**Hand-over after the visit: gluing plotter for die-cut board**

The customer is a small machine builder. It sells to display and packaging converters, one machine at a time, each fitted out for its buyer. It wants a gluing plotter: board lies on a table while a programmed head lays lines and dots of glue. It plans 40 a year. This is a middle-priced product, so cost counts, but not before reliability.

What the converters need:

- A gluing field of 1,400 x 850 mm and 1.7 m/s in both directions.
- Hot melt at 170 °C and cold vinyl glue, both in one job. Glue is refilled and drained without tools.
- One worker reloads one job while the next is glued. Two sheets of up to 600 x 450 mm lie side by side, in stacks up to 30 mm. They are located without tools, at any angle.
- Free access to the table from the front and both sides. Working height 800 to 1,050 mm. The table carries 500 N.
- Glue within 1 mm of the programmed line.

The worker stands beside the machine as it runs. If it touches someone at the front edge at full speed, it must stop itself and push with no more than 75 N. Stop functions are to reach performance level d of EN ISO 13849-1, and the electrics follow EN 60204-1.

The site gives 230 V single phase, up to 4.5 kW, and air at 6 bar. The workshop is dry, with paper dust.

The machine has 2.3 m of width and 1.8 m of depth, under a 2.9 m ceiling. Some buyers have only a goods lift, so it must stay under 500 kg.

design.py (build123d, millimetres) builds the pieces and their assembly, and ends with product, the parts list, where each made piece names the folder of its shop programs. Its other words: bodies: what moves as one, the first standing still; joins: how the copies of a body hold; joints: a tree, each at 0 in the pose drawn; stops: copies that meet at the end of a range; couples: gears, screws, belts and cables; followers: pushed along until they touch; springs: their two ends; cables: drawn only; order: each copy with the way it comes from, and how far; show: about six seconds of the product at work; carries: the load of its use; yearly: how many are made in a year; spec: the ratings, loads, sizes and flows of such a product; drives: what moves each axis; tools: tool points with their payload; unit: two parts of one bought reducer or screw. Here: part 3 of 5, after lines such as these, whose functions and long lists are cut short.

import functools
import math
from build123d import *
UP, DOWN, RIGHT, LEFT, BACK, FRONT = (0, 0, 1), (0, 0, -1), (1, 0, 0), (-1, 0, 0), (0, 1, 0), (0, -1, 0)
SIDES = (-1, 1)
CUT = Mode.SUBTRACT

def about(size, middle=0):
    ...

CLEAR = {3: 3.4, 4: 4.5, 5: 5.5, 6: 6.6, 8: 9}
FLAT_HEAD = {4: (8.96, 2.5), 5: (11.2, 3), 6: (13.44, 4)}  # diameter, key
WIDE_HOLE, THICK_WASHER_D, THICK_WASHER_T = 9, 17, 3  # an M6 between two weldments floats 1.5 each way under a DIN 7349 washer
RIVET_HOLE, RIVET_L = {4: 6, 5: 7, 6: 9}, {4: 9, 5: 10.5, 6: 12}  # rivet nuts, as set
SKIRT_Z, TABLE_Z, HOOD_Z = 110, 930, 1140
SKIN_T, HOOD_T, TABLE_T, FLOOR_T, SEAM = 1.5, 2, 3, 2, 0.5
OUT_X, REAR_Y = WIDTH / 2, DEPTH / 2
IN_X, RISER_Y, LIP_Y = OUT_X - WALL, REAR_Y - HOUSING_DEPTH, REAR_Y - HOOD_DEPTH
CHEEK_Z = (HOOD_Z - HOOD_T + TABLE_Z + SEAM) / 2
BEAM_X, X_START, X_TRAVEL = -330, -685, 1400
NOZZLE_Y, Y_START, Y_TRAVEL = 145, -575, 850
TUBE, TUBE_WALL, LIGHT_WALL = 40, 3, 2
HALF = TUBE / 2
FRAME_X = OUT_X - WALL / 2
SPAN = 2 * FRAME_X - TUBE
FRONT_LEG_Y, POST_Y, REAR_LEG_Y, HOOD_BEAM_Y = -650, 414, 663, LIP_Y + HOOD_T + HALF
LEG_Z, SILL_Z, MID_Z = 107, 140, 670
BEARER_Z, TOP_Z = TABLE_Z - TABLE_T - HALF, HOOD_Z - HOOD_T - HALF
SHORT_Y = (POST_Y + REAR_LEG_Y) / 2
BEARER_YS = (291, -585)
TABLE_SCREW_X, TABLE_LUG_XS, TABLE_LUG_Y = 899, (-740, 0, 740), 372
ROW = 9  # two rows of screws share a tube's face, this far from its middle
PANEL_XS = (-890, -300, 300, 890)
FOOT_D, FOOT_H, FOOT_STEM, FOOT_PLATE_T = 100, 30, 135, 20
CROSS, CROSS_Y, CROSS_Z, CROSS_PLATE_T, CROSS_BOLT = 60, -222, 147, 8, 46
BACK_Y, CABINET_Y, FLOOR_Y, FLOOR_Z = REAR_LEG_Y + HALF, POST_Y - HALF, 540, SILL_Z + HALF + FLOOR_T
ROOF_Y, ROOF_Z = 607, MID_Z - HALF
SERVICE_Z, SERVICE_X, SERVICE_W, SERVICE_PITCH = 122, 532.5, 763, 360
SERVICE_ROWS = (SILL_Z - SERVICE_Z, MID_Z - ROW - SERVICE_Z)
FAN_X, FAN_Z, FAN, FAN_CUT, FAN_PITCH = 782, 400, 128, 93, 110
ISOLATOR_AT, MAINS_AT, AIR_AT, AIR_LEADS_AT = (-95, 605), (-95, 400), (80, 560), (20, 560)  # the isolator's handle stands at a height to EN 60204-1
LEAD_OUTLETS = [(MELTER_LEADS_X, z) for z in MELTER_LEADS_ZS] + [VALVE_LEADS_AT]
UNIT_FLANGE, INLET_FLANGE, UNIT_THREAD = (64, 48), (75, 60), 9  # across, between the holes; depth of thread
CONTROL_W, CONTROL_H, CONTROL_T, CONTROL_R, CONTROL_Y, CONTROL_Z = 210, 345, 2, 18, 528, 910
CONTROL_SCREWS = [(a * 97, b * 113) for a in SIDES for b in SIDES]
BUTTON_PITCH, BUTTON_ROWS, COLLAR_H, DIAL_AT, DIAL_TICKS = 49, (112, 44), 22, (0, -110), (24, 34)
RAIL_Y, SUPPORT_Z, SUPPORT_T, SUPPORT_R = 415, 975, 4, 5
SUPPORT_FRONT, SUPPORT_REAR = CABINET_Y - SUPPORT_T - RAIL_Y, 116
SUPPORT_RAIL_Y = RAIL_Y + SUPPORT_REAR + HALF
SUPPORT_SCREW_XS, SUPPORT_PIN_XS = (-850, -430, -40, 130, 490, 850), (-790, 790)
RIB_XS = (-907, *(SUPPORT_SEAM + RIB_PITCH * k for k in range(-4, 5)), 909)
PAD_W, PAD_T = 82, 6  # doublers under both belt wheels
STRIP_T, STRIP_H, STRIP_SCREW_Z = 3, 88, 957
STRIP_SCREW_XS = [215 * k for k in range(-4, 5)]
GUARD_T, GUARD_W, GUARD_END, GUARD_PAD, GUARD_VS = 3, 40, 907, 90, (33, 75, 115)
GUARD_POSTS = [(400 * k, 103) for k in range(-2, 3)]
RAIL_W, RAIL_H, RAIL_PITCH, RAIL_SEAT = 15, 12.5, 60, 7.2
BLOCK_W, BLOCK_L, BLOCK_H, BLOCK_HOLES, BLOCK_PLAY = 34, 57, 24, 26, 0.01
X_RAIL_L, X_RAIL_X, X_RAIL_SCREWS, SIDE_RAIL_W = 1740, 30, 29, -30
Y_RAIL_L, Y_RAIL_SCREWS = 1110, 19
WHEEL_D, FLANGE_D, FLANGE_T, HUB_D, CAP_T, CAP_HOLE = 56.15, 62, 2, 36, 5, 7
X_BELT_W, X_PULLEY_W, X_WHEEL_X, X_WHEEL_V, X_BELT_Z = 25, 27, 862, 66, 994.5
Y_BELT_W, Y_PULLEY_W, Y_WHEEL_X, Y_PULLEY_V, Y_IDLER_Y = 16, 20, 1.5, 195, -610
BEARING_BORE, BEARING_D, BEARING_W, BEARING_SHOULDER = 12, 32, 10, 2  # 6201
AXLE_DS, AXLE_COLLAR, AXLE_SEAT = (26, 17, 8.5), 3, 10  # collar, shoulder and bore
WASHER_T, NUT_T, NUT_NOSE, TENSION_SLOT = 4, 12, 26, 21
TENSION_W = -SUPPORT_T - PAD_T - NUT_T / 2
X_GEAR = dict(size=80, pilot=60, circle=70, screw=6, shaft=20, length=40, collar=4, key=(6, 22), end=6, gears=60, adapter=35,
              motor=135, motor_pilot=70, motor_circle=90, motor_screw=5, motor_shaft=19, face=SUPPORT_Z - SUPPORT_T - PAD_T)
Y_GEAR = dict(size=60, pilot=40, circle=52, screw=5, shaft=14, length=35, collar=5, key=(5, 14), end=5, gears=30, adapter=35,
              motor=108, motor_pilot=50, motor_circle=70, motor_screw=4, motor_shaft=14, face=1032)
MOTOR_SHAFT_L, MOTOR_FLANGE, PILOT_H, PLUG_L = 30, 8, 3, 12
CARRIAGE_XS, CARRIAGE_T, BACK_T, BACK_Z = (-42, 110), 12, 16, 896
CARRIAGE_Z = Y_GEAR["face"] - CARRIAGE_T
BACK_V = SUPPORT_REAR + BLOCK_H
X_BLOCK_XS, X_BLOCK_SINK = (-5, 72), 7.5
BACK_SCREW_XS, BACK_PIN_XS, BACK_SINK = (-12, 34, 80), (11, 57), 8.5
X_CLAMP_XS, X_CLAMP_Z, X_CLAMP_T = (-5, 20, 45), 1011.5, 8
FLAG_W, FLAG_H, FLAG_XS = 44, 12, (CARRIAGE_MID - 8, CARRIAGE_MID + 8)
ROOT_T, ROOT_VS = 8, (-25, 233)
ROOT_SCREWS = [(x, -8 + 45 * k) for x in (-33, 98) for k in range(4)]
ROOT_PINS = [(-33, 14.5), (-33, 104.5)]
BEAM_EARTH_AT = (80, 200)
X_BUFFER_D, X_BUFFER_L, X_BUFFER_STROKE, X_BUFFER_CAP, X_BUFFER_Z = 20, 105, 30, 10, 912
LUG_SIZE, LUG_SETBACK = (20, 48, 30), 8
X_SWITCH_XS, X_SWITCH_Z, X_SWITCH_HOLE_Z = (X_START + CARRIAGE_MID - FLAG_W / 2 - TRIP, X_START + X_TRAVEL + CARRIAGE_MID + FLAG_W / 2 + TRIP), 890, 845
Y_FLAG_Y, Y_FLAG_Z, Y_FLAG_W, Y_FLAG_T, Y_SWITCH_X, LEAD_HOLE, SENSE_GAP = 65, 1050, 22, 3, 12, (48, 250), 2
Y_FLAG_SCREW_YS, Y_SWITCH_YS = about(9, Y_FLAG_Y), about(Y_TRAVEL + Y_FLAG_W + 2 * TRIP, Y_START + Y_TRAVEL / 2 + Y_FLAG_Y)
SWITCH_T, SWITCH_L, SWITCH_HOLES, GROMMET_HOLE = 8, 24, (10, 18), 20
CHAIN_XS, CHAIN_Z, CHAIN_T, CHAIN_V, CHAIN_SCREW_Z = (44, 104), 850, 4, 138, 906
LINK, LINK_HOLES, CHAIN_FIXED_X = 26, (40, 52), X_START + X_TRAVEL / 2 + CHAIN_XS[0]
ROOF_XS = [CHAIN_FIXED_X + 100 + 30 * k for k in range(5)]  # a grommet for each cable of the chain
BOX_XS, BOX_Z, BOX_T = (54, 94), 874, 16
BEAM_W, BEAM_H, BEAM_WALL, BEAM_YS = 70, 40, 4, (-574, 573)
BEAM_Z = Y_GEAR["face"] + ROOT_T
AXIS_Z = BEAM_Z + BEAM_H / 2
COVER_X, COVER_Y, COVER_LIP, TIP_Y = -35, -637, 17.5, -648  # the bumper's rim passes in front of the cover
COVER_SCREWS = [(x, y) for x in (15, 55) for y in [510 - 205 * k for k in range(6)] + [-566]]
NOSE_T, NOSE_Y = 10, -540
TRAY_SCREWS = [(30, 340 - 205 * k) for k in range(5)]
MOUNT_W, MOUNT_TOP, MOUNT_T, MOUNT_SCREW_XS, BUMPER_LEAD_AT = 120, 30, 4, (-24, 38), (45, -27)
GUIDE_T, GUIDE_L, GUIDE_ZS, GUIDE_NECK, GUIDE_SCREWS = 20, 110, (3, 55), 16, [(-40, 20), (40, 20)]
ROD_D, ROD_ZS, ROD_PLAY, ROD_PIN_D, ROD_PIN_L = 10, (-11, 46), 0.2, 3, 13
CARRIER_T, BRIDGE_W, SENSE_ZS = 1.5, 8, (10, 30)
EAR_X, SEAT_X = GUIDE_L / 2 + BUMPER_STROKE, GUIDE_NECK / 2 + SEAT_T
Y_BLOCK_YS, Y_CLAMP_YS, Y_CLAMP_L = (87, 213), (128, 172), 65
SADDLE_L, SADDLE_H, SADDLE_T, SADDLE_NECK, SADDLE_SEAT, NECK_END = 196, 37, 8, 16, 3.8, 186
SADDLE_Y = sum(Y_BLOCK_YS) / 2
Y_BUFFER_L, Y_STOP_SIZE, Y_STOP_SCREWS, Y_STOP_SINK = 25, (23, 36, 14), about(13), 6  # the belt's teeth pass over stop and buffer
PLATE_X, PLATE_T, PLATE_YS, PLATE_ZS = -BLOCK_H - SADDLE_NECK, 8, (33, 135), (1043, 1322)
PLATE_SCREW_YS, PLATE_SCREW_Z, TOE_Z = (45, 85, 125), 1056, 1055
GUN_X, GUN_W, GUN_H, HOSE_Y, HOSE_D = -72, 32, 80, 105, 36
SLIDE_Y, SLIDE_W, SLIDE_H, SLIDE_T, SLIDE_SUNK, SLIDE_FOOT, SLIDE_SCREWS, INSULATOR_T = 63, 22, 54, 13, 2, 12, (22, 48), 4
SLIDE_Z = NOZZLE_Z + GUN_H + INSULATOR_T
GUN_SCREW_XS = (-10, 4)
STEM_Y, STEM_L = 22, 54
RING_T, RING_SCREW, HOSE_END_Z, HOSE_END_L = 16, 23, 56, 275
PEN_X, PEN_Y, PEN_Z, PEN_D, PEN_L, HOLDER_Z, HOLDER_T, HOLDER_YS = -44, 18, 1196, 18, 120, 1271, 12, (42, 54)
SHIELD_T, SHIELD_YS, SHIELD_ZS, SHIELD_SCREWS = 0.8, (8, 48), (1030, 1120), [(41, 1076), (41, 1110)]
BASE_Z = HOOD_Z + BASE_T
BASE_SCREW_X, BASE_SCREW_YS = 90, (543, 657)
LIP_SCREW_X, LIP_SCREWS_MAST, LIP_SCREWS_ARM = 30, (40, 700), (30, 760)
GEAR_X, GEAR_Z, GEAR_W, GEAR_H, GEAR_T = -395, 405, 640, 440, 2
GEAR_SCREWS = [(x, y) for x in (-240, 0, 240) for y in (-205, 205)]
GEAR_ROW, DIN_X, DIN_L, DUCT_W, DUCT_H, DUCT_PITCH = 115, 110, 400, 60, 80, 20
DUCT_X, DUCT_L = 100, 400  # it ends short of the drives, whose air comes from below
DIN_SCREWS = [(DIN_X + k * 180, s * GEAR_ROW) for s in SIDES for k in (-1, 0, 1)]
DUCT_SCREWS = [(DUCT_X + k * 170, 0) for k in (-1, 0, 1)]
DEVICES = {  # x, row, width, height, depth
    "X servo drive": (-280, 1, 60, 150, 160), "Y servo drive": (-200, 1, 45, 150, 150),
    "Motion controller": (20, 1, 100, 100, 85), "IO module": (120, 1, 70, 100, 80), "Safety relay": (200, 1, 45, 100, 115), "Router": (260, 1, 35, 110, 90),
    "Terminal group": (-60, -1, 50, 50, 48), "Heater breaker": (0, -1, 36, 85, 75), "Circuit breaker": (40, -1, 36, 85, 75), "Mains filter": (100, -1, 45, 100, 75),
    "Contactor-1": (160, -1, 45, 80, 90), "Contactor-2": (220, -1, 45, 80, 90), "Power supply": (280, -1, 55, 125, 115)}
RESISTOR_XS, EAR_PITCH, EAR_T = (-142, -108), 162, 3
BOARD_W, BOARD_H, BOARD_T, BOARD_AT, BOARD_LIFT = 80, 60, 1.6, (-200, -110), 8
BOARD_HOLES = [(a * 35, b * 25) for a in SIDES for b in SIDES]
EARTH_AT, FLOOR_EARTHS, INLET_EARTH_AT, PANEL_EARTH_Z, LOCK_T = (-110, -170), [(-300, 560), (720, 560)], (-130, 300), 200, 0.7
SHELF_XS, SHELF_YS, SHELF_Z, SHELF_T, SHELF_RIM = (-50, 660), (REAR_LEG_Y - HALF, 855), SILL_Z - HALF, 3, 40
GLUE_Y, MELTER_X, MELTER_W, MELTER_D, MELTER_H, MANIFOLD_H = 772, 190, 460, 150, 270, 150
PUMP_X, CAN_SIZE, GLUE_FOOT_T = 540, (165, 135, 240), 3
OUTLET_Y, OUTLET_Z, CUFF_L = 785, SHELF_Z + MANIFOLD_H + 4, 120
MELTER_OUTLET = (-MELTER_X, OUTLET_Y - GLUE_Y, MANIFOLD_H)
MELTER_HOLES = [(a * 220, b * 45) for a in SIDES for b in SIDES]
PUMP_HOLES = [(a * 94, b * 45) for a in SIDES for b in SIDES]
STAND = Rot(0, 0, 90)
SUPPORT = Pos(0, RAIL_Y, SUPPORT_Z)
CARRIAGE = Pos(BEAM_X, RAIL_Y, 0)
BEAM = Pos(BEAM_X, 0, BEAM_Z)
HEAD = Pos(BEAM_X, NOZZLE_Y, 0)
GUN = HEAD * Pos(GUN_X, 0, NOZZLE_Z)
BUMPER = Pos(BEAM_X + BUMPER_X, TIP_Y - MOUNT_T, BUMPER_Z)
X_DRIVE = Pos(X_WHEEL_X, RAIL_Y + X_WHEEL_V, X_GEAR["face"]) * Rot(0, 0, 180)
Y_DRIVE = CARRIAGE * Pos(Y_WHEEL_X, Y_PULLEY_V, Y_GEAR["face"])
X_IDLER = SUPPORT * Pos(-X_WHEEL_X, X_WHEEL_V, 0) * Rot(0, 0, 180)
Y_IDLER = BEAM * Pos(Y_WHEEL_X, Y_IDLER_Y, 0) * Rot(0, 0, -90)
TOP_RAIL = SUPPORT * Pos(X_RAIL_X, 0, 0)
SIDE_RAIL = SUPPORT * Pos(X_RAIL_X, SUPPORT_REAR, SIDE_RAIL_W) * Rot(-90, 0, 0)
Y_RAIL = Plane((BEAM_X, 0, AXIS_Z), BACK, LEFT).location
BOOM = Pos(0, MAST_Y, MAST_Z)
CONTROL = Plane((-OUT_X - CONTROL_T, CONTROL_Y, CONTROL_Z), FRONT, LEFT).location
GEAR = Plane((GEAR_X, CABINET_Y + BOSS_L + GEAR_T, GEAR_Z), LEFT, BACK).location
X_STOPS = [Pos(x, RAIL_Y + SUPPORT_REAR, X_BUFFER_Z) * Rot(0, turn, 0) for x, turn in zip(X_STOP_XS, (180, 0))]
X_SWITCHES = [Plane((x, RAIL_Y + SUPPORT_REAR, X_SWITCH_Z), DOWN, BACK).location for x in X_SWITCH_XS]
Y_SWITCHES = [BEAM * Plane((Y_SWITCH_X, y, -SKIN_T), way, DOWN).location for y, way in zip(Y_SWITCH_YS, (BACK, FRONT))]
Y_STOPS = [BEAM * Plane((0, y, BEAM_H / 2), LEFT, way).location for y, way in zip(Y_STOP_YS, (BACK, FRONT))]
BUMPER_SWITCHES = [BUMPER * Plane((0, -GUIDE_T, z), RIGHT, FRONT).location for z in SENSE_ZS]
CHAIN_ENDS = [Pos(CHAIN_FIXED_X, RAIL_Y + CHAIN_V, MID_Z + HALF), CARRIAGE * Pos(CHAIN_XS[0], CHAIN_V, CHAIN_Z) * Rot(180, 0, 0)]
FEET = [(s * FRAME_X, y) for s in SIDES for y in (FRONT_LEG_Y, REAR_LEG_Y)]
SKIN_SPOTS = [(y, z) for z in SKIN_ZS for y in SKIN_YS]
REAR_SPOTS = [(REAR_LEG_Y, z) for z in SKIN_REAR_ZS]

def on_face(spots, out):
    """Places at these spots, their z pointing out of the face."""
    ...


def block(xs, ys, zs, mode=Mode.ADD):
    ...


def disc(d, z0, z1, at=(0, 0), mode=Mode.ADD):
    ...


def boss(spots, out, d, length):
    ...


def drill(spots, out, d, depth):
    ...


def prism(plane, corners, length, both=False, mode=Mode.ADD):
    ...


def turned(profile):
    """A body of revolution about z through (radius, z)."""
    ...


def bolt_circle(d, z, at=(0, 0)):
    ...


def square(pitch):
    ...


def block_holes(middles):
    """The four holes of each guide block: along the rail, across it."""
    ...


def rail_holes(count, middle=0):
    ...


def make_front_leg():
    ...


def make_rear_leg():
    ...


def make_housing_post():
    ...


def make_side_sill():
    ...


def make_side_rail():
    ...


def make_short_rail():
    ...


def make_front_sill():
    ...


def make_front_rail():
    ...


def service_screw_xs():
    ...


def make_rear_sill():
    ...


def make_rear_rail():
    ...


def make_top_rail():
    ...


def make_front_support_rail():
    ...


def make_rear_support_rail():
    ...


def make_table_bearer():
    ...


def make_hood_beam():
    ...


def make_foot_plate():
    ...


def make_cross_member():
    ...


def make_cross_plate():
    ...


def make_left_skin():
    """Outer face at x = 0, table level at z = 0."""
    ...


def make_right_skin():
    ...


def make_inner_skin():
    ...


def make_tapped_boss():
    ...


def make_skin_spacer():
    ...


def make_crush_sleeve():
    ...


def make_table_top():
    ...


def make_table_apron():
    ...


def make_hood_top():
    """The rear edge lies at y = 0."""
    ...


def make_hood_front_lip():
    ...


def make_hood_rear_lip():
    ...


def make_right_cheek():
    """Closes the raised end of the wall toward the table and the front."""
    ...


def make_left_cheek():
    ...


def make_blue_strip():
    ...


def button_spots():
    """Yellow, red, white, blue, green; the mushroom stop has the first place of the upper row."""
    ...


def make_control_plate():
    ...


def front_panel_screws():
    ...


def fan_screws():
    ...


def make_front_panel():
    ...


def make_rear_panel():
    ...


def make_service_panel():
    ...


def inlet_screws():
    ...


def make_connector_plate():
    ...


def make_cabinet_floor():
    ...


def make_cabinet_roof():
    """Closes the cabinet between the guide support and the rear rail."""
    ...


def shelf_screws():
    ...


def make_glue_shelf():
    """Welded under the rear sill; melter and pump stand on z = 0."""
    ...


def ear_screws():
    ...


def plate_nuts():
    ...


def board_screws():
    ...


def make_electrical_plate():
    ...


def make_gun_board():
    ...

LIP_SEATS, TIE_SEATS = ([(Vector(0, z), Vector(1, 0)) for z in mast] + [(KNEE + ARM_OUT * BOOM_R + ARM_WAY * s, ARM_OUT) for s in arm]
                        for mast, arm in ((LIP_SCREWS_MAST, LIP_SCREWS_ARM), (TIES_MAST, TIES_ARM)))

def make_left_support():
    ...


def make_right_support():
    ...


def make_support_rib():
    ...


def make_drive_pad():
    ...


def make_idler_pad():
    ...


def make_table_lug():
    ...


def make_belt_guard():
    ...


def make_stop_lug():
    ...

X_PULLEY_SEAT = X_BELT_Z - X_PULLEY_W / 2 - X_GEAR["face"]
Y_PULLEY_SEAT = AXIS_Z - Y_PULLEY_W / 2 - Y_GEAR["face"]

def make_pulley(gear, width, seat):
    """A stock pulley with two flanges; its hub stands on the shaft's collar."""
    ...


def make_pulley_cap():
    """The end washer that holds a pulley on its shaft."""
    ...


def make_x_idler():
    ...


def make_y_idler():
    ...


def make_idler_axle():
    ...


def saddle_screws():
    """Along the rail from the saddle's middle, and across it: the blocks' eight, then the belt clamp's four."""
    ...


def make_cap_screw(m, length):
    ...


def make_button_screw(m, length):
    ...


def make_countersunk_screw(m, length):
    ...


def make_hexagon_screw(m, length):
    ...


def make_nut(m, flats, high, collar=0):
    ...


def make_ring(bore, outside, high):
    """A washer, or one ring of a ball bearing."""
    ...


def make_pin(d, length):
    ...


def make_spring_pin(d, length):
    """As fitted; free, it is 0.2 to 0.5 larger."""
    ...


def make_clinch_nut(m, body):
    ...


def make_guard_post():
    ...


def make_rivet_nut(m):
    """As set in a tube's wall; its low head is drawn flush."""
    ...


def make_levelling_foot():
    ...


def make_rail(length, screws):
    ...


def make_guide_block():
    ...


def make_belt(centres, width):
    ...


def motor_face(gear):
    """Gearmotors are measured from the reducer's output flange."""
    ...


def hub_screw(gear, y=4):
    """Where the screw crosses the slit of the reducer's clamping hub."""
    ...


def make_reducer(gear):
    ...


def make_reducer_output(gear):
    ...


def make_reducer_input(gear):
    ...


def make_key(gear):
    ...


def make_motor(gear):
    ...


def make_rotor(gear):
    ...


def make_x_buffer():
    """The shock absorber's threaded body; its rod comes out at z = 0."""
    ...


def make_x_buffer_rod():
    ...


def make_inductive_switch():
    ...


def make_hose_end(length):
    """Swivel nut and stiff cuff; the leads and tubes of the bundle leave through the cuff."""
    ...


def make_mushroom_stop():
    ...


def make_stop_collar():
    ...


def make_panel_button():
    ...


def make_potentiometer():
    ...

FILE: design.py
def make_dial_knob():
    with BuildPart() as knob:
        turned([(10, 1), (13, 1), (11, 20), (0, 20), (0, 17), (3, 17), (3, 8), (10, 8)])
        prism(Plane.XY.offset(1), [(-4, 11), (4, 11), (0, 21)], 3)
    return knob.part


def make_filter_grille(depth):
    """The cabinet's face is z = 0; depth reaches inside."""
    with BuildPart() as grille:
        block(about(FAN), about(FAN), (0, 10))
        fillet(grille.edges().filter_by(Axis.Z), 4)
        block(about(FAN_CUT - 1), about(FAN_CUT - 1), (-depth, 0))
        disc(FAN_CUT - 7, -depth, 4, mode=CUT)
        with BuildSketch(Plane.XY.offset(10)), GridLocations(1, 9, 1, 10):
            Rectangle(FAN_CUT - 3, 5)
        extrude(amount=-7, mode=CUT)
        drill(square(FAN_PITCH), DOWN, 4, UNIT_THREAD)
        if depth > 20:  # the fan's hub and blades
            disc(34, -depth, -depth + 22)
            with Locations((0, 0, 11 - depth)), PolarLocations(29, 7):
                Box(30, 20, 1.5, rotation=(35, 0, 0))
    return grille.part


def wall_flange(size, pitch):
    """Flange of a unit on the connector plate, with its four tapped holes."""
    block(about(size), about(size), (0, 10))
    drill(square(pitch), DOWN, 4, UNIT_THREAD)


def make_isolator():
    with BuildPart() as switch:
        wall_flange(*UNIT_FLANGE)
        disc(44, -55, 16)
        block(about(12), about(50), (16, 34))
    return switch.part


def make_mains_inlet():
    with BuildPart() as inlet:
        wall_flange(*INLET_FLANGE)
        disc(44, -30, 0)
        disc(60, 10, 48)
        disc(54, 12, 48, mode=CUT)
        with Locations((0, 0, 26)), PolarLocations(13, 3, 30):
            Cylinder(3, 30)
    return inlet.part


def make_air_regulator():
    with BuildPart() as unit:
        wall_flange(*UNIT_FLANGE)
        block(about(40), about(40), (10, 50))
        boss([(0, 20, 30)], BACK, 30, 42)  # knob
        boss([(0, -20, 30)], FRONT, 34, 75)  # filter bowl
        boss([(-20, 0, 30)], LEFT, 18, 14)
        drill([(-34, 0, 30)], LEFT, 13.16, 11)  # G1/4 inlet
        block((20, AIR_AT[0] - AIR_LEADS_AT[0] + 10), about(26), (17, 43))  # dump valve and pressure switch
        block((25, 47), (13, 50), (19, 41))  # the valve's coil
        disc(12, -14, 17, (AIR_AT[0] - AIR_LEADS_AT[0], 0))  # cable entry
    return unit.part


def make_grommet(bore, hole, lip, sheet):
    with BuildPart() as grommet:
        turned([(bore / 2, -2), (lip / 2, -2), (lip / 2, 0), (hole / 2, 0), (hole / 2, sheet), (lip / 2, sheet), (lip / 2, sheet + 2), (bore / 2, sheet + 2)])
    return grommet.part


def make_mounting_rail():
    half = [(13.5, 0), (13.5, 6.5), (17.5, 6.5), (17.5, 7.5), (12.5, 7.5), (12.5, 1)]  # EN 60715, 35 x 7.5
    with BuildPart() as rail:
        prism(Plane.YZ, half + [(-y, z) for y, z in half[::-1]], DIN_L, both=True)
        drill([(x - DIN_X, 0, 1) for x, _ in DIN_SCREWS[:3]], UP, CLEAR[4], 1)
    return rail.part


def make_wiring_duct():
    with BuildPart() as duct:
        block(about(DUCT_L), about(DUCT_W), (0, DUCT_H))
        block(about(DUCT_L), about(DUCT_W - 4), (2, DUCT_H), CUT)
        with BuildSketch(Plane.XY.offset(DUCT_H)), GridLocations(DUCT_PITCH, 1, DUCT_L // DUCT_PITCH - 1, 1):
            Rectangle(8, DUCT_W)
        extrude(amount=8 - DUCT_H, mode=CUT)
        drill([(x - DUCT_X, y, 2) for x, y in DUCT_SCREWS], UP, CLEAR[4], 2)
    return duct.part


def make_rail_device(name):
    """A housing that clips over the mounting rail, with a row of terminals above and below."""
    _, _, w, h, d = DEVICES[name]
    with BuildPart() as device:
        block(about(w), about(h), (7.5, d - 8))
        block(about(w), about(0.55 * h), (d - 8, d))
        for s in SIDES:
            prism(Plane.YZ, [(s * y, z) for y, z in ((17.5, 7.5), (17.5, 6.5), (17, 6.5), (18, 4), (19, 4), (19, 7.5))], w - 6, both=True)
        drill([(x, s * 0.4 * h, d - 8) for x in range(8 - w // 2, w // 2 - 6, 10) for s in SIDES], UP, 4.5, 4)
    return device.part


def mounting_ears(w):
    block(about(w), about(EAR_PITCH + 10, 10), (0, EAR_T))
    drill([(0, 10 + s * EAR_PITCH / 2, EAR_T) for s in SIDES], UP, CLEAR[4], EAR_T)


def make_servo_drive(name):
    _, _, w, h, d = DEVICES[name]
    with BuildPart() as drive:
        block(about(w), about(h, 10), (0, d))
        with BuildSketch(Plane.XZ), Locations((w / 2, 45)), GridLocations(1, 8, 1, 9):  # heat sink
            Rectangle(20, 5)
        extrude(amount=h, both=True, mode=CUT)
        for y in (-35, 10, 55):  # plugs
            block((-16, 2), about(34, y), (d, d + 12))
        mounting_ears(w)
    return drive.part


def make_braking_resistor():
    with BuildPart() as resistor:
        block(about(30), about(140, 10), (0, 40))
        mounting_ears(30)
    return resistor.part


def make_melter():
    x0, x1 = about(MELTER_W - 44)
    with BuildPart() as melter:
        block((-110, x1), about(MELTER_D), (0, MELTER_H))  # tank
        fillet(melter.edges().filter_by(Axis.Z), 12)
        block(about(MELTER_W), about(MELTER_D), (0, GLUE_FOOT_T))
        block((10, 190), about(120), (MELTER_H, MELTER_H + 12))  # lid
        block((70, 130), about(12), (MELTER_H + 12, MELTER_H + 32))
        block((-80, 60), (0, MELTER_D / 2 + 3), (170, 245))  # control panel
        block((x0, -98), about(MELTER_D), (0, MANIFOLD_H))  # gear pump and manifold
        disc(70, MANIFOLD_H, 280, (-146, -38))
        boss([MELTER_OUTLET], UP, 14, 16)
        boss([(-160, MELTER_D / 2, 40)], BACK, 16, 40)  # drain valve, over the shelf's edge
        drill([(x, y, GLUE_FOOT_T) for x, y in MELTER_HOLES], UP, CLEAR[5], GLUE_FOOT_T)
    return melter.part


def make_cold_glue_pump():
    with BuildPart() as pump:
        Box(*CAN_SIZE, align=(Align.CENTER, Align.CENTER, Align.MIN))
        fillet(pump.edges().filter_by(Axis.Z), 20)
        block(about(210), about(MELTER_D), (0, GLUE_FOOT_T))
        turned([(0, CAN_SIZE[2]), (22, CAN_SIZE[2]), (22, 280), (36, 280), (36, 370), (0, 370)])  # air motor
        boss([(0, CAN_SIZE[1] / 2, 16)], BACK, 16, 47.5)  # drain valve, over the shelf's edge
        block((-6, 40), about(10, 92), (22, 28))  # its lever
        drill([(x, y, GLUE_FOOT_T) for x, y in PUMP_HOLES], UP, CLEAR[5], GLUE_FOOT_T)
    return pump.part


# Where the copies stand

def seats(place, spots, out):
    return [place * seat for seat in on_face(spots, out)]


def switch_seats(switches):
    return [seat for switch in switches for seat in seats(switch, [(x, 0, SWITCH_T / 2) for x in SWITCH_HOLES], UP)]


def both_walls(x, spots, way):
    """The same spots on the left and the right wall; way is 1 where they face outward."""
    return [seat for s in SIDES for seat in on_face([(s * x, y, z) for y, z in spots], (way * s, 0, 0))]


def on_back(spots, t=SKIN_T):
    return [Plane((x, BACK_Y + t, z), LEFT, BACK).location for x, z in spots]


def device_place(name):
    return GEAR * Pos(DEVICES[name][0], DEVICES[name][1] * GEAR_ROW, 0)


SADDLE = HEAD * Pos(-BLOCK_H, SADDLE_Y, AXIS_Z)
CHAIN_BRACKET = CARRIAGE * Pos(0, BACK_V + BACK_T, CHAIN_Z)
VALVE = GUN * Pos(0, STEM_Y, GUN_H)
BOARD = GEAR * Pos(*BOARD_AT, BOARD_LIFT)
LIP_POSTS = [BOOM * on_face([(s * LIP_SCREW_X, at.X, at.Y)], (0, out.X, out.Y))[0] for s in SIDES for at, out in LIP_SEATS]
BUTTONS = [CONTROL * Pos(*spot, 0) for spot in button_spots()]
RESET = BUTTONS[3]
MUSHROOM = CONTROL * Pos(-BUTTON_PITCH, BUTTON_ROWS[0], 0)
IDLERS = (X_IDLER, Y_IDLER)
BEARINGS = [place * Pos(0, 0, AXLE_SEAT + k * BEARING_W) for place in IDLERS for k in (0, 1)]
BEARING_TOP = AXLE_SEAT + 2 * BEARING_W
MAST_BOLTS = [(s * BASE_SCREW_X, y) for s in SIDES for y in BASE_SCREW_YS]
CROSS_BOLTS = [(CROSS_Y + s * CROSS_BOLT, SILL_Z) for s in SIDES]
DOWELS = ([CARRIAGE * Pos(x, BACK_V + BACK_T / 2, CARRIAGE_Z - 8) for x in BACK_PIN_XS]
          + [CARRIAGE * Pos(x, v, Y_GEAR["face"] - 8.5) for x, v in ROOT_PINS])
BLOCKS = ([rail * Pos(BEAM_X + x - X_RAIL_X, 0, 0) for rail in (TOP_RAIL, SIDE_RAIL) for x in X_BLOCK_XS]
          + [Y_RAIL * Pos(NOZZLE_Y + y, 0, 0) for y in Y_BLOCK_YS])
GROMMETS = on_face([(x, RAIL_Y + SUPPORT_REAR, X_SWITCH_HOLE_Z) for x in X_SWITCH_XS], FRONT) + seats(BUMPER, [(BUMPER_LEAD_AT[0], 0, BUMPER_LEAD_AT[1])], BACK) + [BEAM * Pos(*LEAD_HOLE, 0)]
EARTHS = ([GEAR * Pos(*EARTH_AT, 0)] + [Pos(*at, FLOOR_Z) for at in FLOOR_EARTHS]
          + on_face([(x, BACK_Y, z) for x, z in (INLET_EARTH_AT, (-SERVICE_X, PANEL_EARTH_Z), (SERVICE_X, PANEL_EARTH_Z))], FRONT))
BEAM_EARTH = seats(CARRIAGE, [(*BEAM_EARTH_AT, Y_GEAR["face"])], DOWN)[0]
PANEL_GROMMETS = on_back(LEAD_OUTLETS, 0) + [Pos(x, ROOF_Y, ROOF_Z - SKIN_T) for x in ROOF_XS]
X_BUFFERS = [seats(stop, [(-LUG_SETBACK, BLOCK_H + BACK_T / 2, 0)], LEFT)[0] for stop in X_STOPS]
RODS = seats(BUMPER, [(0, -GUIDE_T / 2, z) for z in ROD_ZS], RIGHT)
SPRING_SEATS = [BUMPER * seat for seat in both_walls(GUIDE_NECK / 2, [(-GUIDE_T / 2, ROD_ZS[0])], 1)]
PEN_COLLAR = HEAD * Pos(PEN_X, PEN_Y, HOLDER_Z + HOLDER_T / 2)
WIDE_WASHERS = {"electrical plate": seats(GEAR, [(x, y, 0) for x, y in GEAR_SCREWS], UP), "outer skins": both_walls(SPAN / 2, REAR_SPOTS, -1),
                "inner skins": both_walls(IN_X, SKIN_SPOTS, -1), "mast": on_face([(x, y, TOP_Z - HALF) for x, y in MAST_BOLTS], DOWN)}
ON_WASHERS = {held: [place * Pos(0, 0, THICK_WASHER_T) for place in places] for held, places in WIDE_WASHERS.items()}
Y_CENTRES = RAIL_Y + Y_PULLEY_V - Y_IDLER_Y

CAP, BUTTON, FLAT, HEX = "Cap screw", "Button screw", "Countersunk screw", "Hexagon screw"
STANDARD = {CAP: "ISO4762", BUTTON: "ISO7380", FLAT: "ISO10642", HEX: "ISO4017"}
# Screws of the rails, drives and wheels, and all that travel with carriage or head, take medium threadlocker; those that set a belt or a gun take none.
SCREWS = {  # what they hold: kind, thread, length, body, seats
    "cross member": (CAP, 8, 12, "frame", both_walls(SPAN / 2 + TUBE_WALL, CROSS_BOLTS, 1)),
    "support front": (BUTTON, 6, 16, "frame", on_face([(x, RAIL_Y + SUPPORT_FRONT, BEARER_Z + ROW) for x in SUPPORT_SCREW_XS], FRONT)),
    "support rear": (BUTTON, 6, 16, "frame", on_face([(x, RAIL_Y + SUPPORT_REAR - SUPPORT_T, MID_Z) for x in SUPPORT_SCREW_XS], FRONT)),
    "x rails": (CAP, 4, 12, "frame", [rail * Pos(x, 0, RAIL_SEAT) for rail in (TOP_RAIL, SIDE_RAIL) for x in rail_holes(X_RAIL_SCREWS)]),
    "x motor": (CAP, 5, 16, "frame", seats(X_DRIVE, bolt_circle(X_GEAR["motor_circle"], motor_face(X_GEAR) - MOTOR_FLANGE), DOWN)),
    "x hub": (CAP, 4, 12, "x rotor", seats(X_DRIVE, hub_screw(X_GEAR), BACK)),
    "x reducer": (BUTTON, 6, 16, "frame", seats(X_DRIVE, bolt_circle(X_GEAR["circle"], SUPPORT_T + PAD_T), UP)),
    "x pulley": (FLAT, 6, 16, "x pulley", [X_DRIVE * Pos(0, 0, X_PULLEY_SEAT + X_PULLEY_W + CAP_T)]),
    "x idler": (BUTTON, 8, 55, "frame", [X_IDLER * Pos(0, 0, BEARING_TOP + WASHER_T)]),
    "x tension": (HEX, 5, 30, "frame", seats(SUPPORT, [(RIB_XS[0] - SUPPORT_T / 2, X_WHEEL_V, TENSION_W)], LEFT)),
    "guard": (FLAT, 4, 10, "frame", seats(SUPPORT, [(x, v, GUARD_W + GUARD_T) for x, v in GUARD_POSTS], UP)),

    "x switches": (CAP, 3, 8, "frame", switch_seats(X_SWITCHES)),
    "x clamp": (CAP, 5, 60, "carriage", seats(CARRIAGE, [(x, -BLOCK_W / 2, X_CLAMP_Z) for x in X_CLAMP_XS], FRONT)),
    "flag": (CAP, 4, 20, "carriage", seats(CARRIAGE, [(x, BACK_V + BACK_T / 2, BACK_Z - FLAG_H) for x in FLAG_XS], DOWN)),
    "side blocks": (CAP, 4, 20, "carriage", seats(CARRIAGE, [(x, BACK_V + BACK_T, SUPPORT_Z + SIDE_RAIL_W + w) for x, w in block_holes(X_BLOCK_XS)], BACK)),
    "top blocks": (CAP, 4, 30, "carriage", seats(CARRIAGE, [(x, v, Y_GEAR["face"] - X_BLOCK_SINK) for x, v in block_holes(X_BLOCK_XS)], UP)),
    "carriage back": (CAP, 8, 20, "carriage", seats(CARRIAGE, [(x, BACK_V + BACK_T / 2, Y_GEAR["face"] - BACK_SINK) for x in BACK_SCREW_XS], UP)),
    "sensor box": (CAP, 4, 20, "carriage", seats(CHAIN_BRACKET, [(x, CHAIN_T + BOX_T, BOX_Z - CHAIN_Z) for x in BOX_XS], BACK)),
    "moving chain end": (BUTTON, 4, 6, "carriage", [CHAIN_ENDS[1] * Pos(x, 0, 2) for x in LINK_HOLES]),
    "fixed chain end": (BUTTON, 4, 12, "frame", [CHAIN_ENDS[0] * Pos(x, 0, 2) for x in LINK_HOLES]),
    "chain bracket": (BUTTON, 5, 12, "carriage", seats(CHAIN_BRACKET, [(x, CHAIN_T, CHAIN_SCREW_Z - CHAIN_Z) for x in BOX_XS], BACK)),
    "y rail": (CAP, 4, 12, "carriage", [Y_RAIL * Pos(x, 0, RAIL_SEAT) for x in rail_holes(Y_RAIL_SCREWS)]),
    "y switches": (CAP, 3, 10, "carriage", switch_seats(Y_SWITCHES)),
    "tray": (BUTTON, 4, 6, "carriage", seats(BEAM, [(x, y, -SKIN_T) for x, y in TRAY_SCREWS], DOWN)),
    "beam": (FLAT, 6, 20, "carriage", seats(CARRIAGE, [(x, v, BEAM_Z) for x, v in ROOT_SCREWS], UP)),
    "y motor": (CAP, 4, 16, "carriage", seats(Y_DRIVE, bolt_circle(Y_GEAR["motor_circle"], motor_face(Y_GEAR) - MOTOR_FLANGE), DOWN)),
    "y hub": (CAP, 4, 12, "y rotor", seats(Y_DRIVE, hub_screw(Y_GEAR), BACK)),
    "y reducer": (CAP, 5, 16, "carriage", seats(Y_DRIVE, bolt_circle(Y_GEAR["circle"], ROOT_T), UP)),
    "y pulley": (FLAT, 5, 16, "y pulley", [Y_DRIVE * Pos(0, 0, Y_PULLEY_SEAT + Y_PULLEY_W + CAP_T - (FLAT_HEAD[6][0] - FLAT_HEAD[5][0]) / 2)]),
    "y idler": (HEX, 8, 55, "carriage", [Y_IDLER * Pos(0, 0, BEARING_TOP + WASHER_T)]),  # a spanner reaches it under the cover, from the open right side
    "y stops": (CAP, 5, 25, "carriage", [seat for stop in Y_STOPS for seat in seats(stop, [(Y_STOP_SIZE[0] - Y_STOP_SINK, y, -Y_STOP_SIZE[2] / 2) for y in Y_STOP_SCREWS], RIGHT)]),
    "beam earth": (BUTTON, 6, 8, "carriage", [BEAM_EARTH * Pos(0, 0, LOCK_T)]),
    "bumper mount": (BUTTON, 5, 12, "carriage", seats(BEAM, [(x, TIP_Y - MOUNT_T, -NOSE_T / 2) for x in MOUNT_SCREW_XS], FRONT)),
    "y tension": (HEX, 5, 25, "carriage", seats(BEAM, [(Y_WHEEL_X, TIP_Y - MOUNT_T, -NOSE_T - NUT_T / 2)], FRONT)),
    "saddle": (CAP, 4, 8, "head", seats(SADDLE, [(-SADDLE_SEAT, y, z) for y, z in saddle_screws()[:8]], LEFT)),
    "y clamp": (CAP, 4, 10, "head", seats(SADDLE, [(-SADDLE_SEAT, y, z) for y, z in saddle_screws()[8:]], LEFT)),
    "cover": (BUTTON, 4, 6, "carriage", seats(BEAM, [(x, y, BEAM_H + SKIN_T) for x, y in COVER_SCREWS], UP)),
    "bumper switches": (CAP, 3, 10, "carriage", switch_seats(BUMPER_SWITCHES)),
    "bumper rods": (BUTTON, 4, 8, "bumper", [BUMPER * seat for seat in both_walls(EAR_X + CARRIER_T, [(-GUIDE_T / 2, z) for z in ROD_ZS], 1)]),
    "bumper guide": (CAP, 5, 20, "carriage", seats(BUMPER, [(x, MOUNT_T, z) for x, z in GUIDE_SCREWS], BACK)),
    "head plate": (BUTTON, 5, 16, "head", seats(HEAD, [(PLATE_X - PLATE_T, y, PLATE_SCREW_Z) for y in PLATE_SCREW_YS], LEFT)),
    "head flag": (BUTTON, 4, 10, "head", seats(HEAD, [(PLATE_X - PLATE_T - Y_FLAG_T, y, Y_FLAG_Z) for y in Y_FLAG_SCREW_YS], LEFT)),
    "heat shield": (BUTTON, 4, 6, "head", seats(HEAD, [(PLATE_X - PLATE_T - SHIELD_T, y, z) for y, z in SHIELD_SCREWS], LEFT)),
    "gun": (CAP, 5, 25, "gun", seats(GUN, [(x, SLIDE_Y, GUN_H + INSULATOR_T + SLIDE_FOOT) for x in GUN_SCREW_XS], UP)),
    "gun slide": (CAP, 6, 20, "gun", seats(HEAD, [(PLATE_X + THICK_WASHER_T, SLIDE_Y, SLIDE_Z + z) for z in SLIDE_SCREWS], RIGHT)),
    "hose bracket": (CAP, 4, 40, "head", seats(HEAD, [(PLATE_X, HOSE_Y + s * RING_SCREW, PLATE_ZS[1] - RING_T / 2) for s in SIDES], RIGHT)),
    "cold gun holder": (CAP, 4, 16, "head", seats(HEAD, [(PEN_X + 14, y, HOLDER_Z) for y in HOLDER_YS], RIGHT)),
    "grilles": (BUTTON, 4, 10, "frame", on_face([(x, CABINET_Y, z) for x, z in fan_screws()], BACK)),
    "front panel": (BUTTON, 5, 12, "frame", on_face([(x, CABINET_Y - SKIN_T, z) for x, z in front_panel_screws()], FRONT)),
    "mounting rails": (BUTTON, 4, 6, "frame", seats(GEAR, [(x, y, 1) for x, y in DIN_SCREWS] + [(x, y, 2) for x, y in DUCT_SCREWS], UP)),
    "drives": (BUTTON, 4, 8, "frame", seats(GEAR, [(x, y, EAR_T) for x, y in ear_screws()], UP)),
    "board": (CAP, 3, 6, "frame", seats(BOARD, [(x, y, BOARD_T) for x, y in BOARD_HOLES], UP)),
    "electrical plate": (BUTTON, 6, 16, "frame", ON_WASHERS["electrical plate"]),
    "glue supply": (BUTTON, 5, 12, "frame", on_face([(x, GLUE_Y + y, SHELF_Z + GLUE_FOOT_T) for x, y in shelf_screws()], UP)),
    "inlets": (BUTTON, 4, 10, "frame", on_face([(x, BACK_Y, z) for x, z in inlet_screws()], FRONT)),
    "hood beam": (BUTTON, 6, 16, "frame", on_face([(s * FRAME_X, HOOD_BEAM_Y, TOP_Z - HALF + TUBE_WALL) for s in SIDES], UP)),
    "outer skins": (BUTTON, 6, 50, "frame", ON_WASHERS["outer skins"]),
    "inner skins": (BUTTON, 6, 70, "frame", ON_WASHERS["inner skins"]),
    "control plate": (BUTTON, 4, 8, "frame", seats(CONTROL, [(x, y, 0) for x, y in CONTROL_SCREWS], UP)),
    "table": (FLAT, 4, 12, "frame", on_face([(s * TABLE_SCREW_X, y, TABLE_Z) for s in SIDES for y in BEARER_YS], UP)),
    "table rear": (FLAT, 4, 10, "frame", on_face([(x, TABLE_LUG_Y, TABLE_Z) for x in TABLE_LUG_XS], UP)),
    "blue strip": (BUTTON, 4, 8, "frame", on_face([(x, RAIL_Y + SUPPORT_FRONT - STRIP_T, STRIP_SCREW_Z) for x in STRIP_SCREW_XS], FRONT)),
    "hood": (BUTTON, 5, 12, "frame", on_back([(x, TOP_Z + ROW) for x in PANEL_XS], HOOD_T)),
    "boom lips": (BUTTON, 4, 8, "frame", LIP_POSTS),
    "mast": (BUTTON, 6, 60, "frame", on_face([(x, y, BASE_Z) for x, y in MAST_BOLTS], UP)),
    "rear panel": (BUTTON, 5, 12, "frame", on_back([(x, z) for x in PANEL_XS for z in (MID_Z + ROW, TOP_Z - ROW)])),
    "service panels": (BUTTON, 5, 12, "frame", on_back([(x, SERVICE_Z + z) for x in service_screw_xs() for z in SERVICE_ROWS])),
}
RIVETED = {  # screws that go into rivet nuts: what lies under their heads, and the tubes that take them in turn
    "support front": (SUPPORT_T, ["Front support rail-1"]), "support rear": (SUPPORT_T, ["Rear support rail-1"]),
    "fixed chain end": (2, ["Rear support rail-1"]), "hood beam": (TUBE_WALL, ["Short rail-3", "Short rail-4"]),
    "front panel": (SKIN_T, ["Front sill-1", "Front rail-1", "Front support rail-1"]), "table": (TABLE_T, ["Table bearer-1", "Table bearer-2"]),
    "hood": (HOOD_T, ["Top rail-1"]), "rear panel": (SKIN_T, ["Rear rail-1", "Top rail-1"]), "service panels": (SKIN_T, ["Rear sill-1", "Rear rail-1"])}
RIVET_NUTS = {m: [(seat * Pos(0, 0, -grip), tubes[k % len(tubes)]) for held, (grip, tubes) in RIVETED.items() if SCREWS[held][1] == m
                  for k, seat in enumerate(SCREWS[held][4])] for m in RIVET_HOLE}


def screws(kind, m, length):
    """All copies of one size, in the order of the table."""
    screw = {CAP: make_cap_screw, BUTTON: make_button_screw, FLAT: make_countersunk_screw, HEX: make_hexagon_screw}[kind](m, length)
    return each([seat for row in SCREWS.values() if row[:3] == (kind, m, length) for seat in row[4]], screw)


def each(places, piece):
    return [STAND * place * piece for place in places]


def both_sides(y, z, x=FRAME_X):
    return [Pos(s * x, y, z) for s in SIDES]


if __name__ == "__main__":
    assembly = Compound(children=[
        *each(both_sides(FRONT_LEG_Y, LEG_Z), make_front_leg()),  # Front leg
        *each(both_sides(REAR_LEG_Y, LEG_Z), make_rear_leg()),  # Rear leg
        *each(both_sides(POST_Y, SILL_Z + HALF), make_housing_post()),  # Housing post
        *each([Pos(s * FRAME_X, 0, SILL_Z) * Rot(0, 90 - s * 90, 0) for s in SIDES], make_side_sill()),  # Side sill
        *each(both_sides(0, MID_Z) + both_sides(0, BEARER_Z), make_side_rail()),  # Side rail
        *each(both_sides(SHORT_Y, MID_Z) + both_sides(SHORT_Y, TOP_Z - TUBE), make_short_rail()),  # Short rail
        STAND * Pos(0, POST_Y, SILL_Z) * make_front_sill(),  # Front sill-1
        STAND * Pos(0, POST_Y, MID_Z) * make_front_rail(),  # Front rail-1
        STAND * Pos(0, REAR_LEG_Y, SILL_Z) * make_rear_sill(),  # Rear sill-1
        STAND * Pos(0, REAR_LEG_Y, MID_Z) * make_rear_rail(),  # Rear rail-1
        STAND * Pos(0, REAR_LEG_Y, TOP_Z) * make_top_rail(),  # Top rail-1
        STAND * Pos(0, POST_Y, BEARER_Z) * make_front_support_rail(),  # Front support rail-1
        STAND * Pos(0, SUPPORT_RAIL_Y, MID_Z) * make_rear_support_rail(),  # Rear support rail-1
        *each([Pos(0, y, BEARER_Z) for y in (*BEARER_YS, sum(BEARER_YS) / 2)], make_table_bearer()),  # Table bearer
        STAND * Pos(0, HOOD_BEAM_Y, TOP_Z) * make_hood_beam(),  # Hood beam-1
        *each([Pos(x, y, LEG_Z) for x, y in FEET], make_foot_plate()),  # Foot plate
        *each([Pos(x, y, 0) for x, y in FEET], make_levelling_foot()),  # Levelling foot
        *each([Pos(x, y, LEG_Z - FOOT_PLATE_T - 8) for x, y in FEET], make_nut(16, 24, 8)),  # Foot nut
        STAND * Pos(0, CROSS_Y, CROSS_Z) * make_cross_member(),  # Cross member-1
        *each(both_sides(CROSS_Y, CROSS_Z, (SPAN - CROSS_PLATE_T) / 2), make_cross_plate()),  # Cross plate
        STAND * Pos(-OUT_X, 0, TABLE_Z) * make_left_skin(),  # Left skin-1
        STAND * Pos(OUT_X, 0, TABLE_Z) * make_right_skin(),  # Right skin-1
        *each(both_sides(0, TABLE_Z, IN_X + SKIN_T / 2), make_inner_skin()),  # Inner skin
        *each(both_walls(FRAME_X + HALF, SKIN_SPOTS + REAR_SPOTS, 1) + seats(GEAR, [(x, y, -GEAR_T) for x, y in GEAR_SCREWS], DOWN), make_tapped_boss()),  # Tapped boss
        *each(both_walls(IN_X + SKIN_T, SKIN_SPOTS, 1), make_skin_spacer()),  # Skin spacer
        *each(both_walls(SPAN / 2, SKIN_SPOTS + REAR_SPOTS, 1) + [Pos(x, y, TOP_Z - HALF) for x, y in MAST_BOLTS], make_crush_sleeve()),  # Crush sleeve
        *each([place for place, _ in RIVET_NUTS[4]], make_rivet_nut(4)),  # Rivet nut M4
        *each([place for place, _ in RIVET_NUTS[5]], make_rivet_nut(5)),  # Rivet nut M5
        *each([place for place, _ in RIVET_NUTS[6]], make_rivet_nut(6)),  # Rivet nut M6
        STAND * Pos(0, 0, TABLE_Z) * make_table_top(),  # Table top-1
        STAND * Pos(0, -REAR_Y, TABLE_Z) * make_table_apron(),  # Table apron-1
        STAND * Pos(0, REAR_Y, HOOD_Z) * make_hood_top(),  # Hood top-1
        STAND * Pos(0, LIP_Y, HOOD_Z) * make_hood_front_lip(),  # Hood front lip-1
        STAND * Pos(0, BACK_Y, HOOD_Z) * make_hood_rear_lip(),  # Hood rear lip-1
        STAND * Pos(-IN_X, RISER_Y, CHEEK_Z) * make_left_cheek(),  # Left cheek-1
        STAND * Pos(IN_X, RISER_Y, CHEEK_Z) * make_right_cheek(),  # Right cheek-1
        STAND * Pos(0, RAIL_Y + SUPPORT_FRONT, TABLE_Z) * make_blue_strip(),  # Blue strip-1
        STAND * CONTROL * make_control_plate(),  # Control plate-1
        *each(seats(CONTROL, [(x, y, -CONTROL_T - SKIN_T) for x, y in CONTROL_SCREWS], DOWN) + seats(GEAR, [(x, y, -GEAR_T) for x, y in plate_nuts()], DOWN), make_clinch_nut(4, 7.9)),  # Clinch nut M4
        STAND * MUSHROOM * make_mushroom_stop(),  # Mushroom stop-1
        STAND * MUSHROOM * make_stop_collar(),  # Stop collar-1
        STAND * MUSHROOM * Pos(0, 0, -CONTROL_T - 8) * make_nut(22, 27, 8),  # Stop nut-1
        STAND * BUTTONS[0] * make_panel_button(),  # Heat lamp-1
        STAND * BUTTONS[1] * make_panel_button(),  # Fault lamp-1
        STAND * BUTTONS[2] * make_panel_button(),  # Power button-1
        STAND * RESET * make_panel_button(),  # Reset button-1
        STAND * BUTTONS[4] * make_panel_button(),  # Start button-1
        *each([button * Pos(0, 0, -CONTROL_T - 8) for button in BUTTONS], make_nut(16, 24, 8)),  # Button nut
        STAND * CONTROL * Pos(*DIAL_AT, 0) * make_potentiometer(),  # Potentiometer-1
        STAND * CONTROL * Pos(*DIAL_AT, 0) * make_nut(10, 16, 5),  # Potentiometer nut-1
        STAND * CONTROL * Pos(*DIAL_AT, 0) * make_dial_knob(),  # Dial knob-1
        STAND * Pos(0, CABINET_Y, SERVICE_Z) * make_front_panel(),  # Front panel-1
        STAND * Pos(0, BACK_Y, MID_Z) * make_rear_panel(),  # Rear panel-1
        *each(both_sides(BACK_Y, SERVICE_Z, SERVICE_X), make_service_panel()),  # Service panel
        STAND * Pos(0, BACK_Y, SERVICE_Z) * make_connector_plate(),  # Connector plate-1
        STAND * Pos(0, FLOOR_Y, FLOOR_Z) * make_cabinet_floor(),  # Cabinet floor-1
        STAND * Pos(0, ROOF_Y, ROOF_Z) * make_cabinet_roof(),  # Cabinet roof-1
        STAND * Pos(0, GLUE_Y, SHELF_Z) * make_glue_shelf(),  # Glue shelf-1
        *each(on_face([(x, GLUE_Y + y, SHELF_Z - SHELF_T) for x, y in shelf_screws()], DOWN), make_clinch_nut(5, 8.7)),  # Clinch nut M5
        STAND * Plane((-FAN_X, CABINET_Y - SKIN_T, FAN_Z), RIGHT, FRONT).location * make_filter_grille(50),  # Filter fan-1
        STAND * Plane((FAN_X, CABINET_Y - SKIN_T, FAN_Z), RIGHT, FRONT).location * make_filter_grille(12),  # Outlet filter-1
        STAND * on_back([ISOLATOR_AT])[0] * make_isolator(),  # Isolator-1
        STAND * on_back([MAINS_AT])[0] * make_mains_inlet(),  # Mains inlet-1
        STAND * on_back([AIR_AT])[0] * make_air_regulator(),  # Air regulator-1
        *each(PANEL_GROMMETS, make_grommet(12, GROMMET_HOLE, 22, SKIN_T)),  # Panel grommet
        *each(GROMMETS, make_grommet(12, GROMMET_HOLE, 22, SUPPORT_T)),  # Lead grommet
        STAND * GEAR * make_electrical_plate(),  # Electrical plate-1
        *each([GEAR * Pos(DIN_X, s * GEAR_ROW, 0) for s in SIDES], make_mounting_rail()),  # Mounting rail
        STAND * GEAR * Pos(DUCT_X, 0, 0) * make_wiring_duct(),  # Wiring duct-1
        STAND * device_place("X servo drive") * make_servo_drive("X servo drive"),  # X servo drive-1
        STAND * device_place("Y servo drive") * make_servo_drive("Y servo drive"),  # Y servo drive-1
        *each([GEAR * Pos(x, GEAR_ROW, 0) for x in RESISTOR_XS], make_braking_resistor()),  # Braking resistor
        STAND * device_place("Motion controller") * make_rail_device("Motion controller"),  # Motion controller-1
        STAND * device_place("IO module") * make_rail_device("IO module"),  # IO module-1
        STAND * device_place("Safety relay") * make_rail_device("Safety relay"),  # Safety relay-1
        STAND * device_place("Router") * make_rail_device("Router"),  # Router-1
        STAND * device_place("Terminal group") * make_rail_device("Terminal group"),  # Terminal group-1
        STAND * device_place("Heater breaker") * make_rail_device("Heater breaker"),  # Heater breaker-1
        STAND * device_place("Circuit breaker") * make_rail_device("Circuit breaker"),  # Circuit breaker-1
        STAND * device_place("Mains filter") * make_rail_device("Mains filter"),  # Mains filter-1
        *each([device_place("Contactor-1"), device_place("Contactor-2")], make_rail_device("Contactor-1")),  # Contactor
        STAND * device_place("Power supply") * make_rail_device("Power supply"),  # Power supply-1
        STAND * BOARD * make_gun_board(),  # Gun board-1
        *each([GEAR * Pos(x, y, -GEAR_T) for x, y in board_screws()], make_ring(3, 4.2, GEAR_T + BOARD_LIFT)),  # Standoff
        *each([place * Pos(0, 0, -t) for place, t in zip(EARTHS, [GEAR_T] + 2 * [FLOOR_T] + 3 * [SKIN_T])], make_pin(6, 16)),  # Earth stud
        *each(EARTHS + [BEAM_EARTH], make_ring(6.4, 11, LOCK_T)),  # Toothed washer
        *each(sum(WIDE_WASHERS.values(), []), make_ring(6.4, THICK_WASHER_D, THICK_WASHER_T)),  # Wide washer
        *each([place * Pos(0, 0, LOCK_T) for place in EARTHS], make_nut(6, 10, 5.2)),  # Nut M6
        STAND * Pos(MELTER_X, GLUE_Y, SHELF_Z) * make_melter(),  # Melter-1
        STAND * Pos(PUMP_X, GLUE_Y, SHELF_Z) * make_cold_glue_pump(),  # Cold glue pump-1
        STAND * Pos(0, OUTLET_Y, OUTLET_Z) * make_hose_end(CUFF_L),  # Melter hose end-1
        STAND * SUPPORT * make_left_support(),  # Left support-1
        STAND * SUPPORT * make_right_support(),  # Right support-1
        *each([SUPPORT * Pos(x, 0, 0) for x in RIB_XS], make_support_rib()),  # Support rib
        STAND * X_DRIVE * make_drive_pad(),  # Drive pad-1
        STAND * X_IDLER * Pos(0, 0, -SUPPORT_T) * make_idler_pad(),  # Idler pad-1
        *each([Pos(x, TABLE_LUG_Y, TABLE_Z - TABLE_T) for x in TABLE_LUG_XS], make_table_lug()),  # Table lug
        *each(on_face([(x, RAIL_Y + SUPPORT_FRONT, BEARER_Z + ROW) for x in SUPPORT_PIN_XS], BACK), make_spring_pin(4, 8)),  # Support pin
        *each([TOP_RAIL, SIDE_RAIL], make_rail(X_RAIL_L, X_RAIL_SCREWS)),  # X rail
        STAND * Y_RAIL * make_rail(Y_RAIL_L, Y_RAIL_SCREWS),  # Y rail-1
        *each(BLOCKS, make_guide_block()),  # Guide block
        STAND * SUPPORT * Pos(0, 0, GUARD_W) * make_belt_guard(),  # Belt guard-1
        *each(seats(SUPPORT, [(x, v, 0) for x, v in GUARD_POSTS], UP), make_guard_post()),  # Guard post
        *each(X_STOPS, make_stop_lug()),  # Stop lug
        *each(X_BUFFERS, make_x_buffer()),  # X buffer
        *each(X_BUFFERS, make_x_buffer_rod()),  # X buffer rod
        *each([place * Pos(0, 0, -LUG_SETBACK - LUG_SIZE[0]) * Rot(180, 0, 0) for place in X_BUFFERS], make_nut(X_BUFFER_D, 30, 10)),  # Buffer nut
        *each(X_SWITCHES + Y_SWITCHES, make_inductive_switch()),  # Inductive sensor
        *each(BUMPER_SWITCHES, make_inductive_switch()),  # Safety sensor
        STAND * X_DRIVE * make_motor(X_GEAR),  # X motor-1
        STAND * X_DRIVE * make_rotor(X_GEAR),  # X rotor-1
        STAND * X_DRIVE * make_reducer(X_GEAR),  # X reducer-1
        STAND * X_DRIVE * make_reducer_input(X_GEAR),  # X reducer input-1
        STAND * X_DRIVE * make_reducer_output(X_GEAR),  # X reducer output-1
        STAND * X_DRIVE * make_key(X_GEAR),  # X key-1
        STAND * X_DRIVE * Pos(0, 0, X_PULLEY_SEAT) * make_pulley(X_GEAR, X_PULLEY_W, X_PULLEY_SEAT),  # X pulley-1
        STAND * X_IDLER * Pos(0, 0, AXLE_SEAT) * make_x_idler(),  # X idler-1
        STAND * Pos(0, RAIL_Y + X_WHEEL_V, X_BELT_Z) * make_belt(2 * X_WHEEL_X, X_BELT_W),  # X belt-1
        STAND * Y_DRIVE * make_motor(Y_GEAR),  # Y motor-1
        STAND * Y_DRIVE * make_rotor(Y_GEAR),  # Y rotor-1
        STAND * Y_DRIVE * make_reducer(Y_GEAR),  # Y reducer-1
        STAND * Y_DRIVE * make_reducer_input(Y_GEAR),  # Y reducer input-1
        STAND * Y_DRIVE * make_reducer_output(Y_GEAR),  # Y reducer output-1
        STAND * Y_DRIVE * make_key(Y_GEAR),  # Y key-1
        STAND * Y_DRIVE * Pos(0, 0, Y_PULLEY_SEAT) * make_pulley(Y_GEAR, Y_PULLEY_W, Y_PULLEY_SEAT),  # Y pulley-1
        STAND * Y_IDLER * Pos(0, 0, AXLE_SEAT) * make_y_idler(),  # Y idler-1
        STAND * Y_IDLER * Pos(-Y_CENTRES / 2, 0, BEAM_H / 2) * make_belt(Y_CENTRES, Y_BELT_W),  # Y belt-1
        *each([X_DRIVE * Pos(0, 0, X_PULLEY_SEAT + X_PULLEY_W), Y_DRIVE * Pos(0, 0, Y_PULLEY_SEAT + Y_PULLEY_W)], make_pulley_cap()),  # Pulley cap
        *each(IDLERS, make_idler_axle()),  # Idler axle

        *each(BEARINGS, make_ring(BEARING_BORE, 18.4, BEARING_W)),  # Bearing inner ring
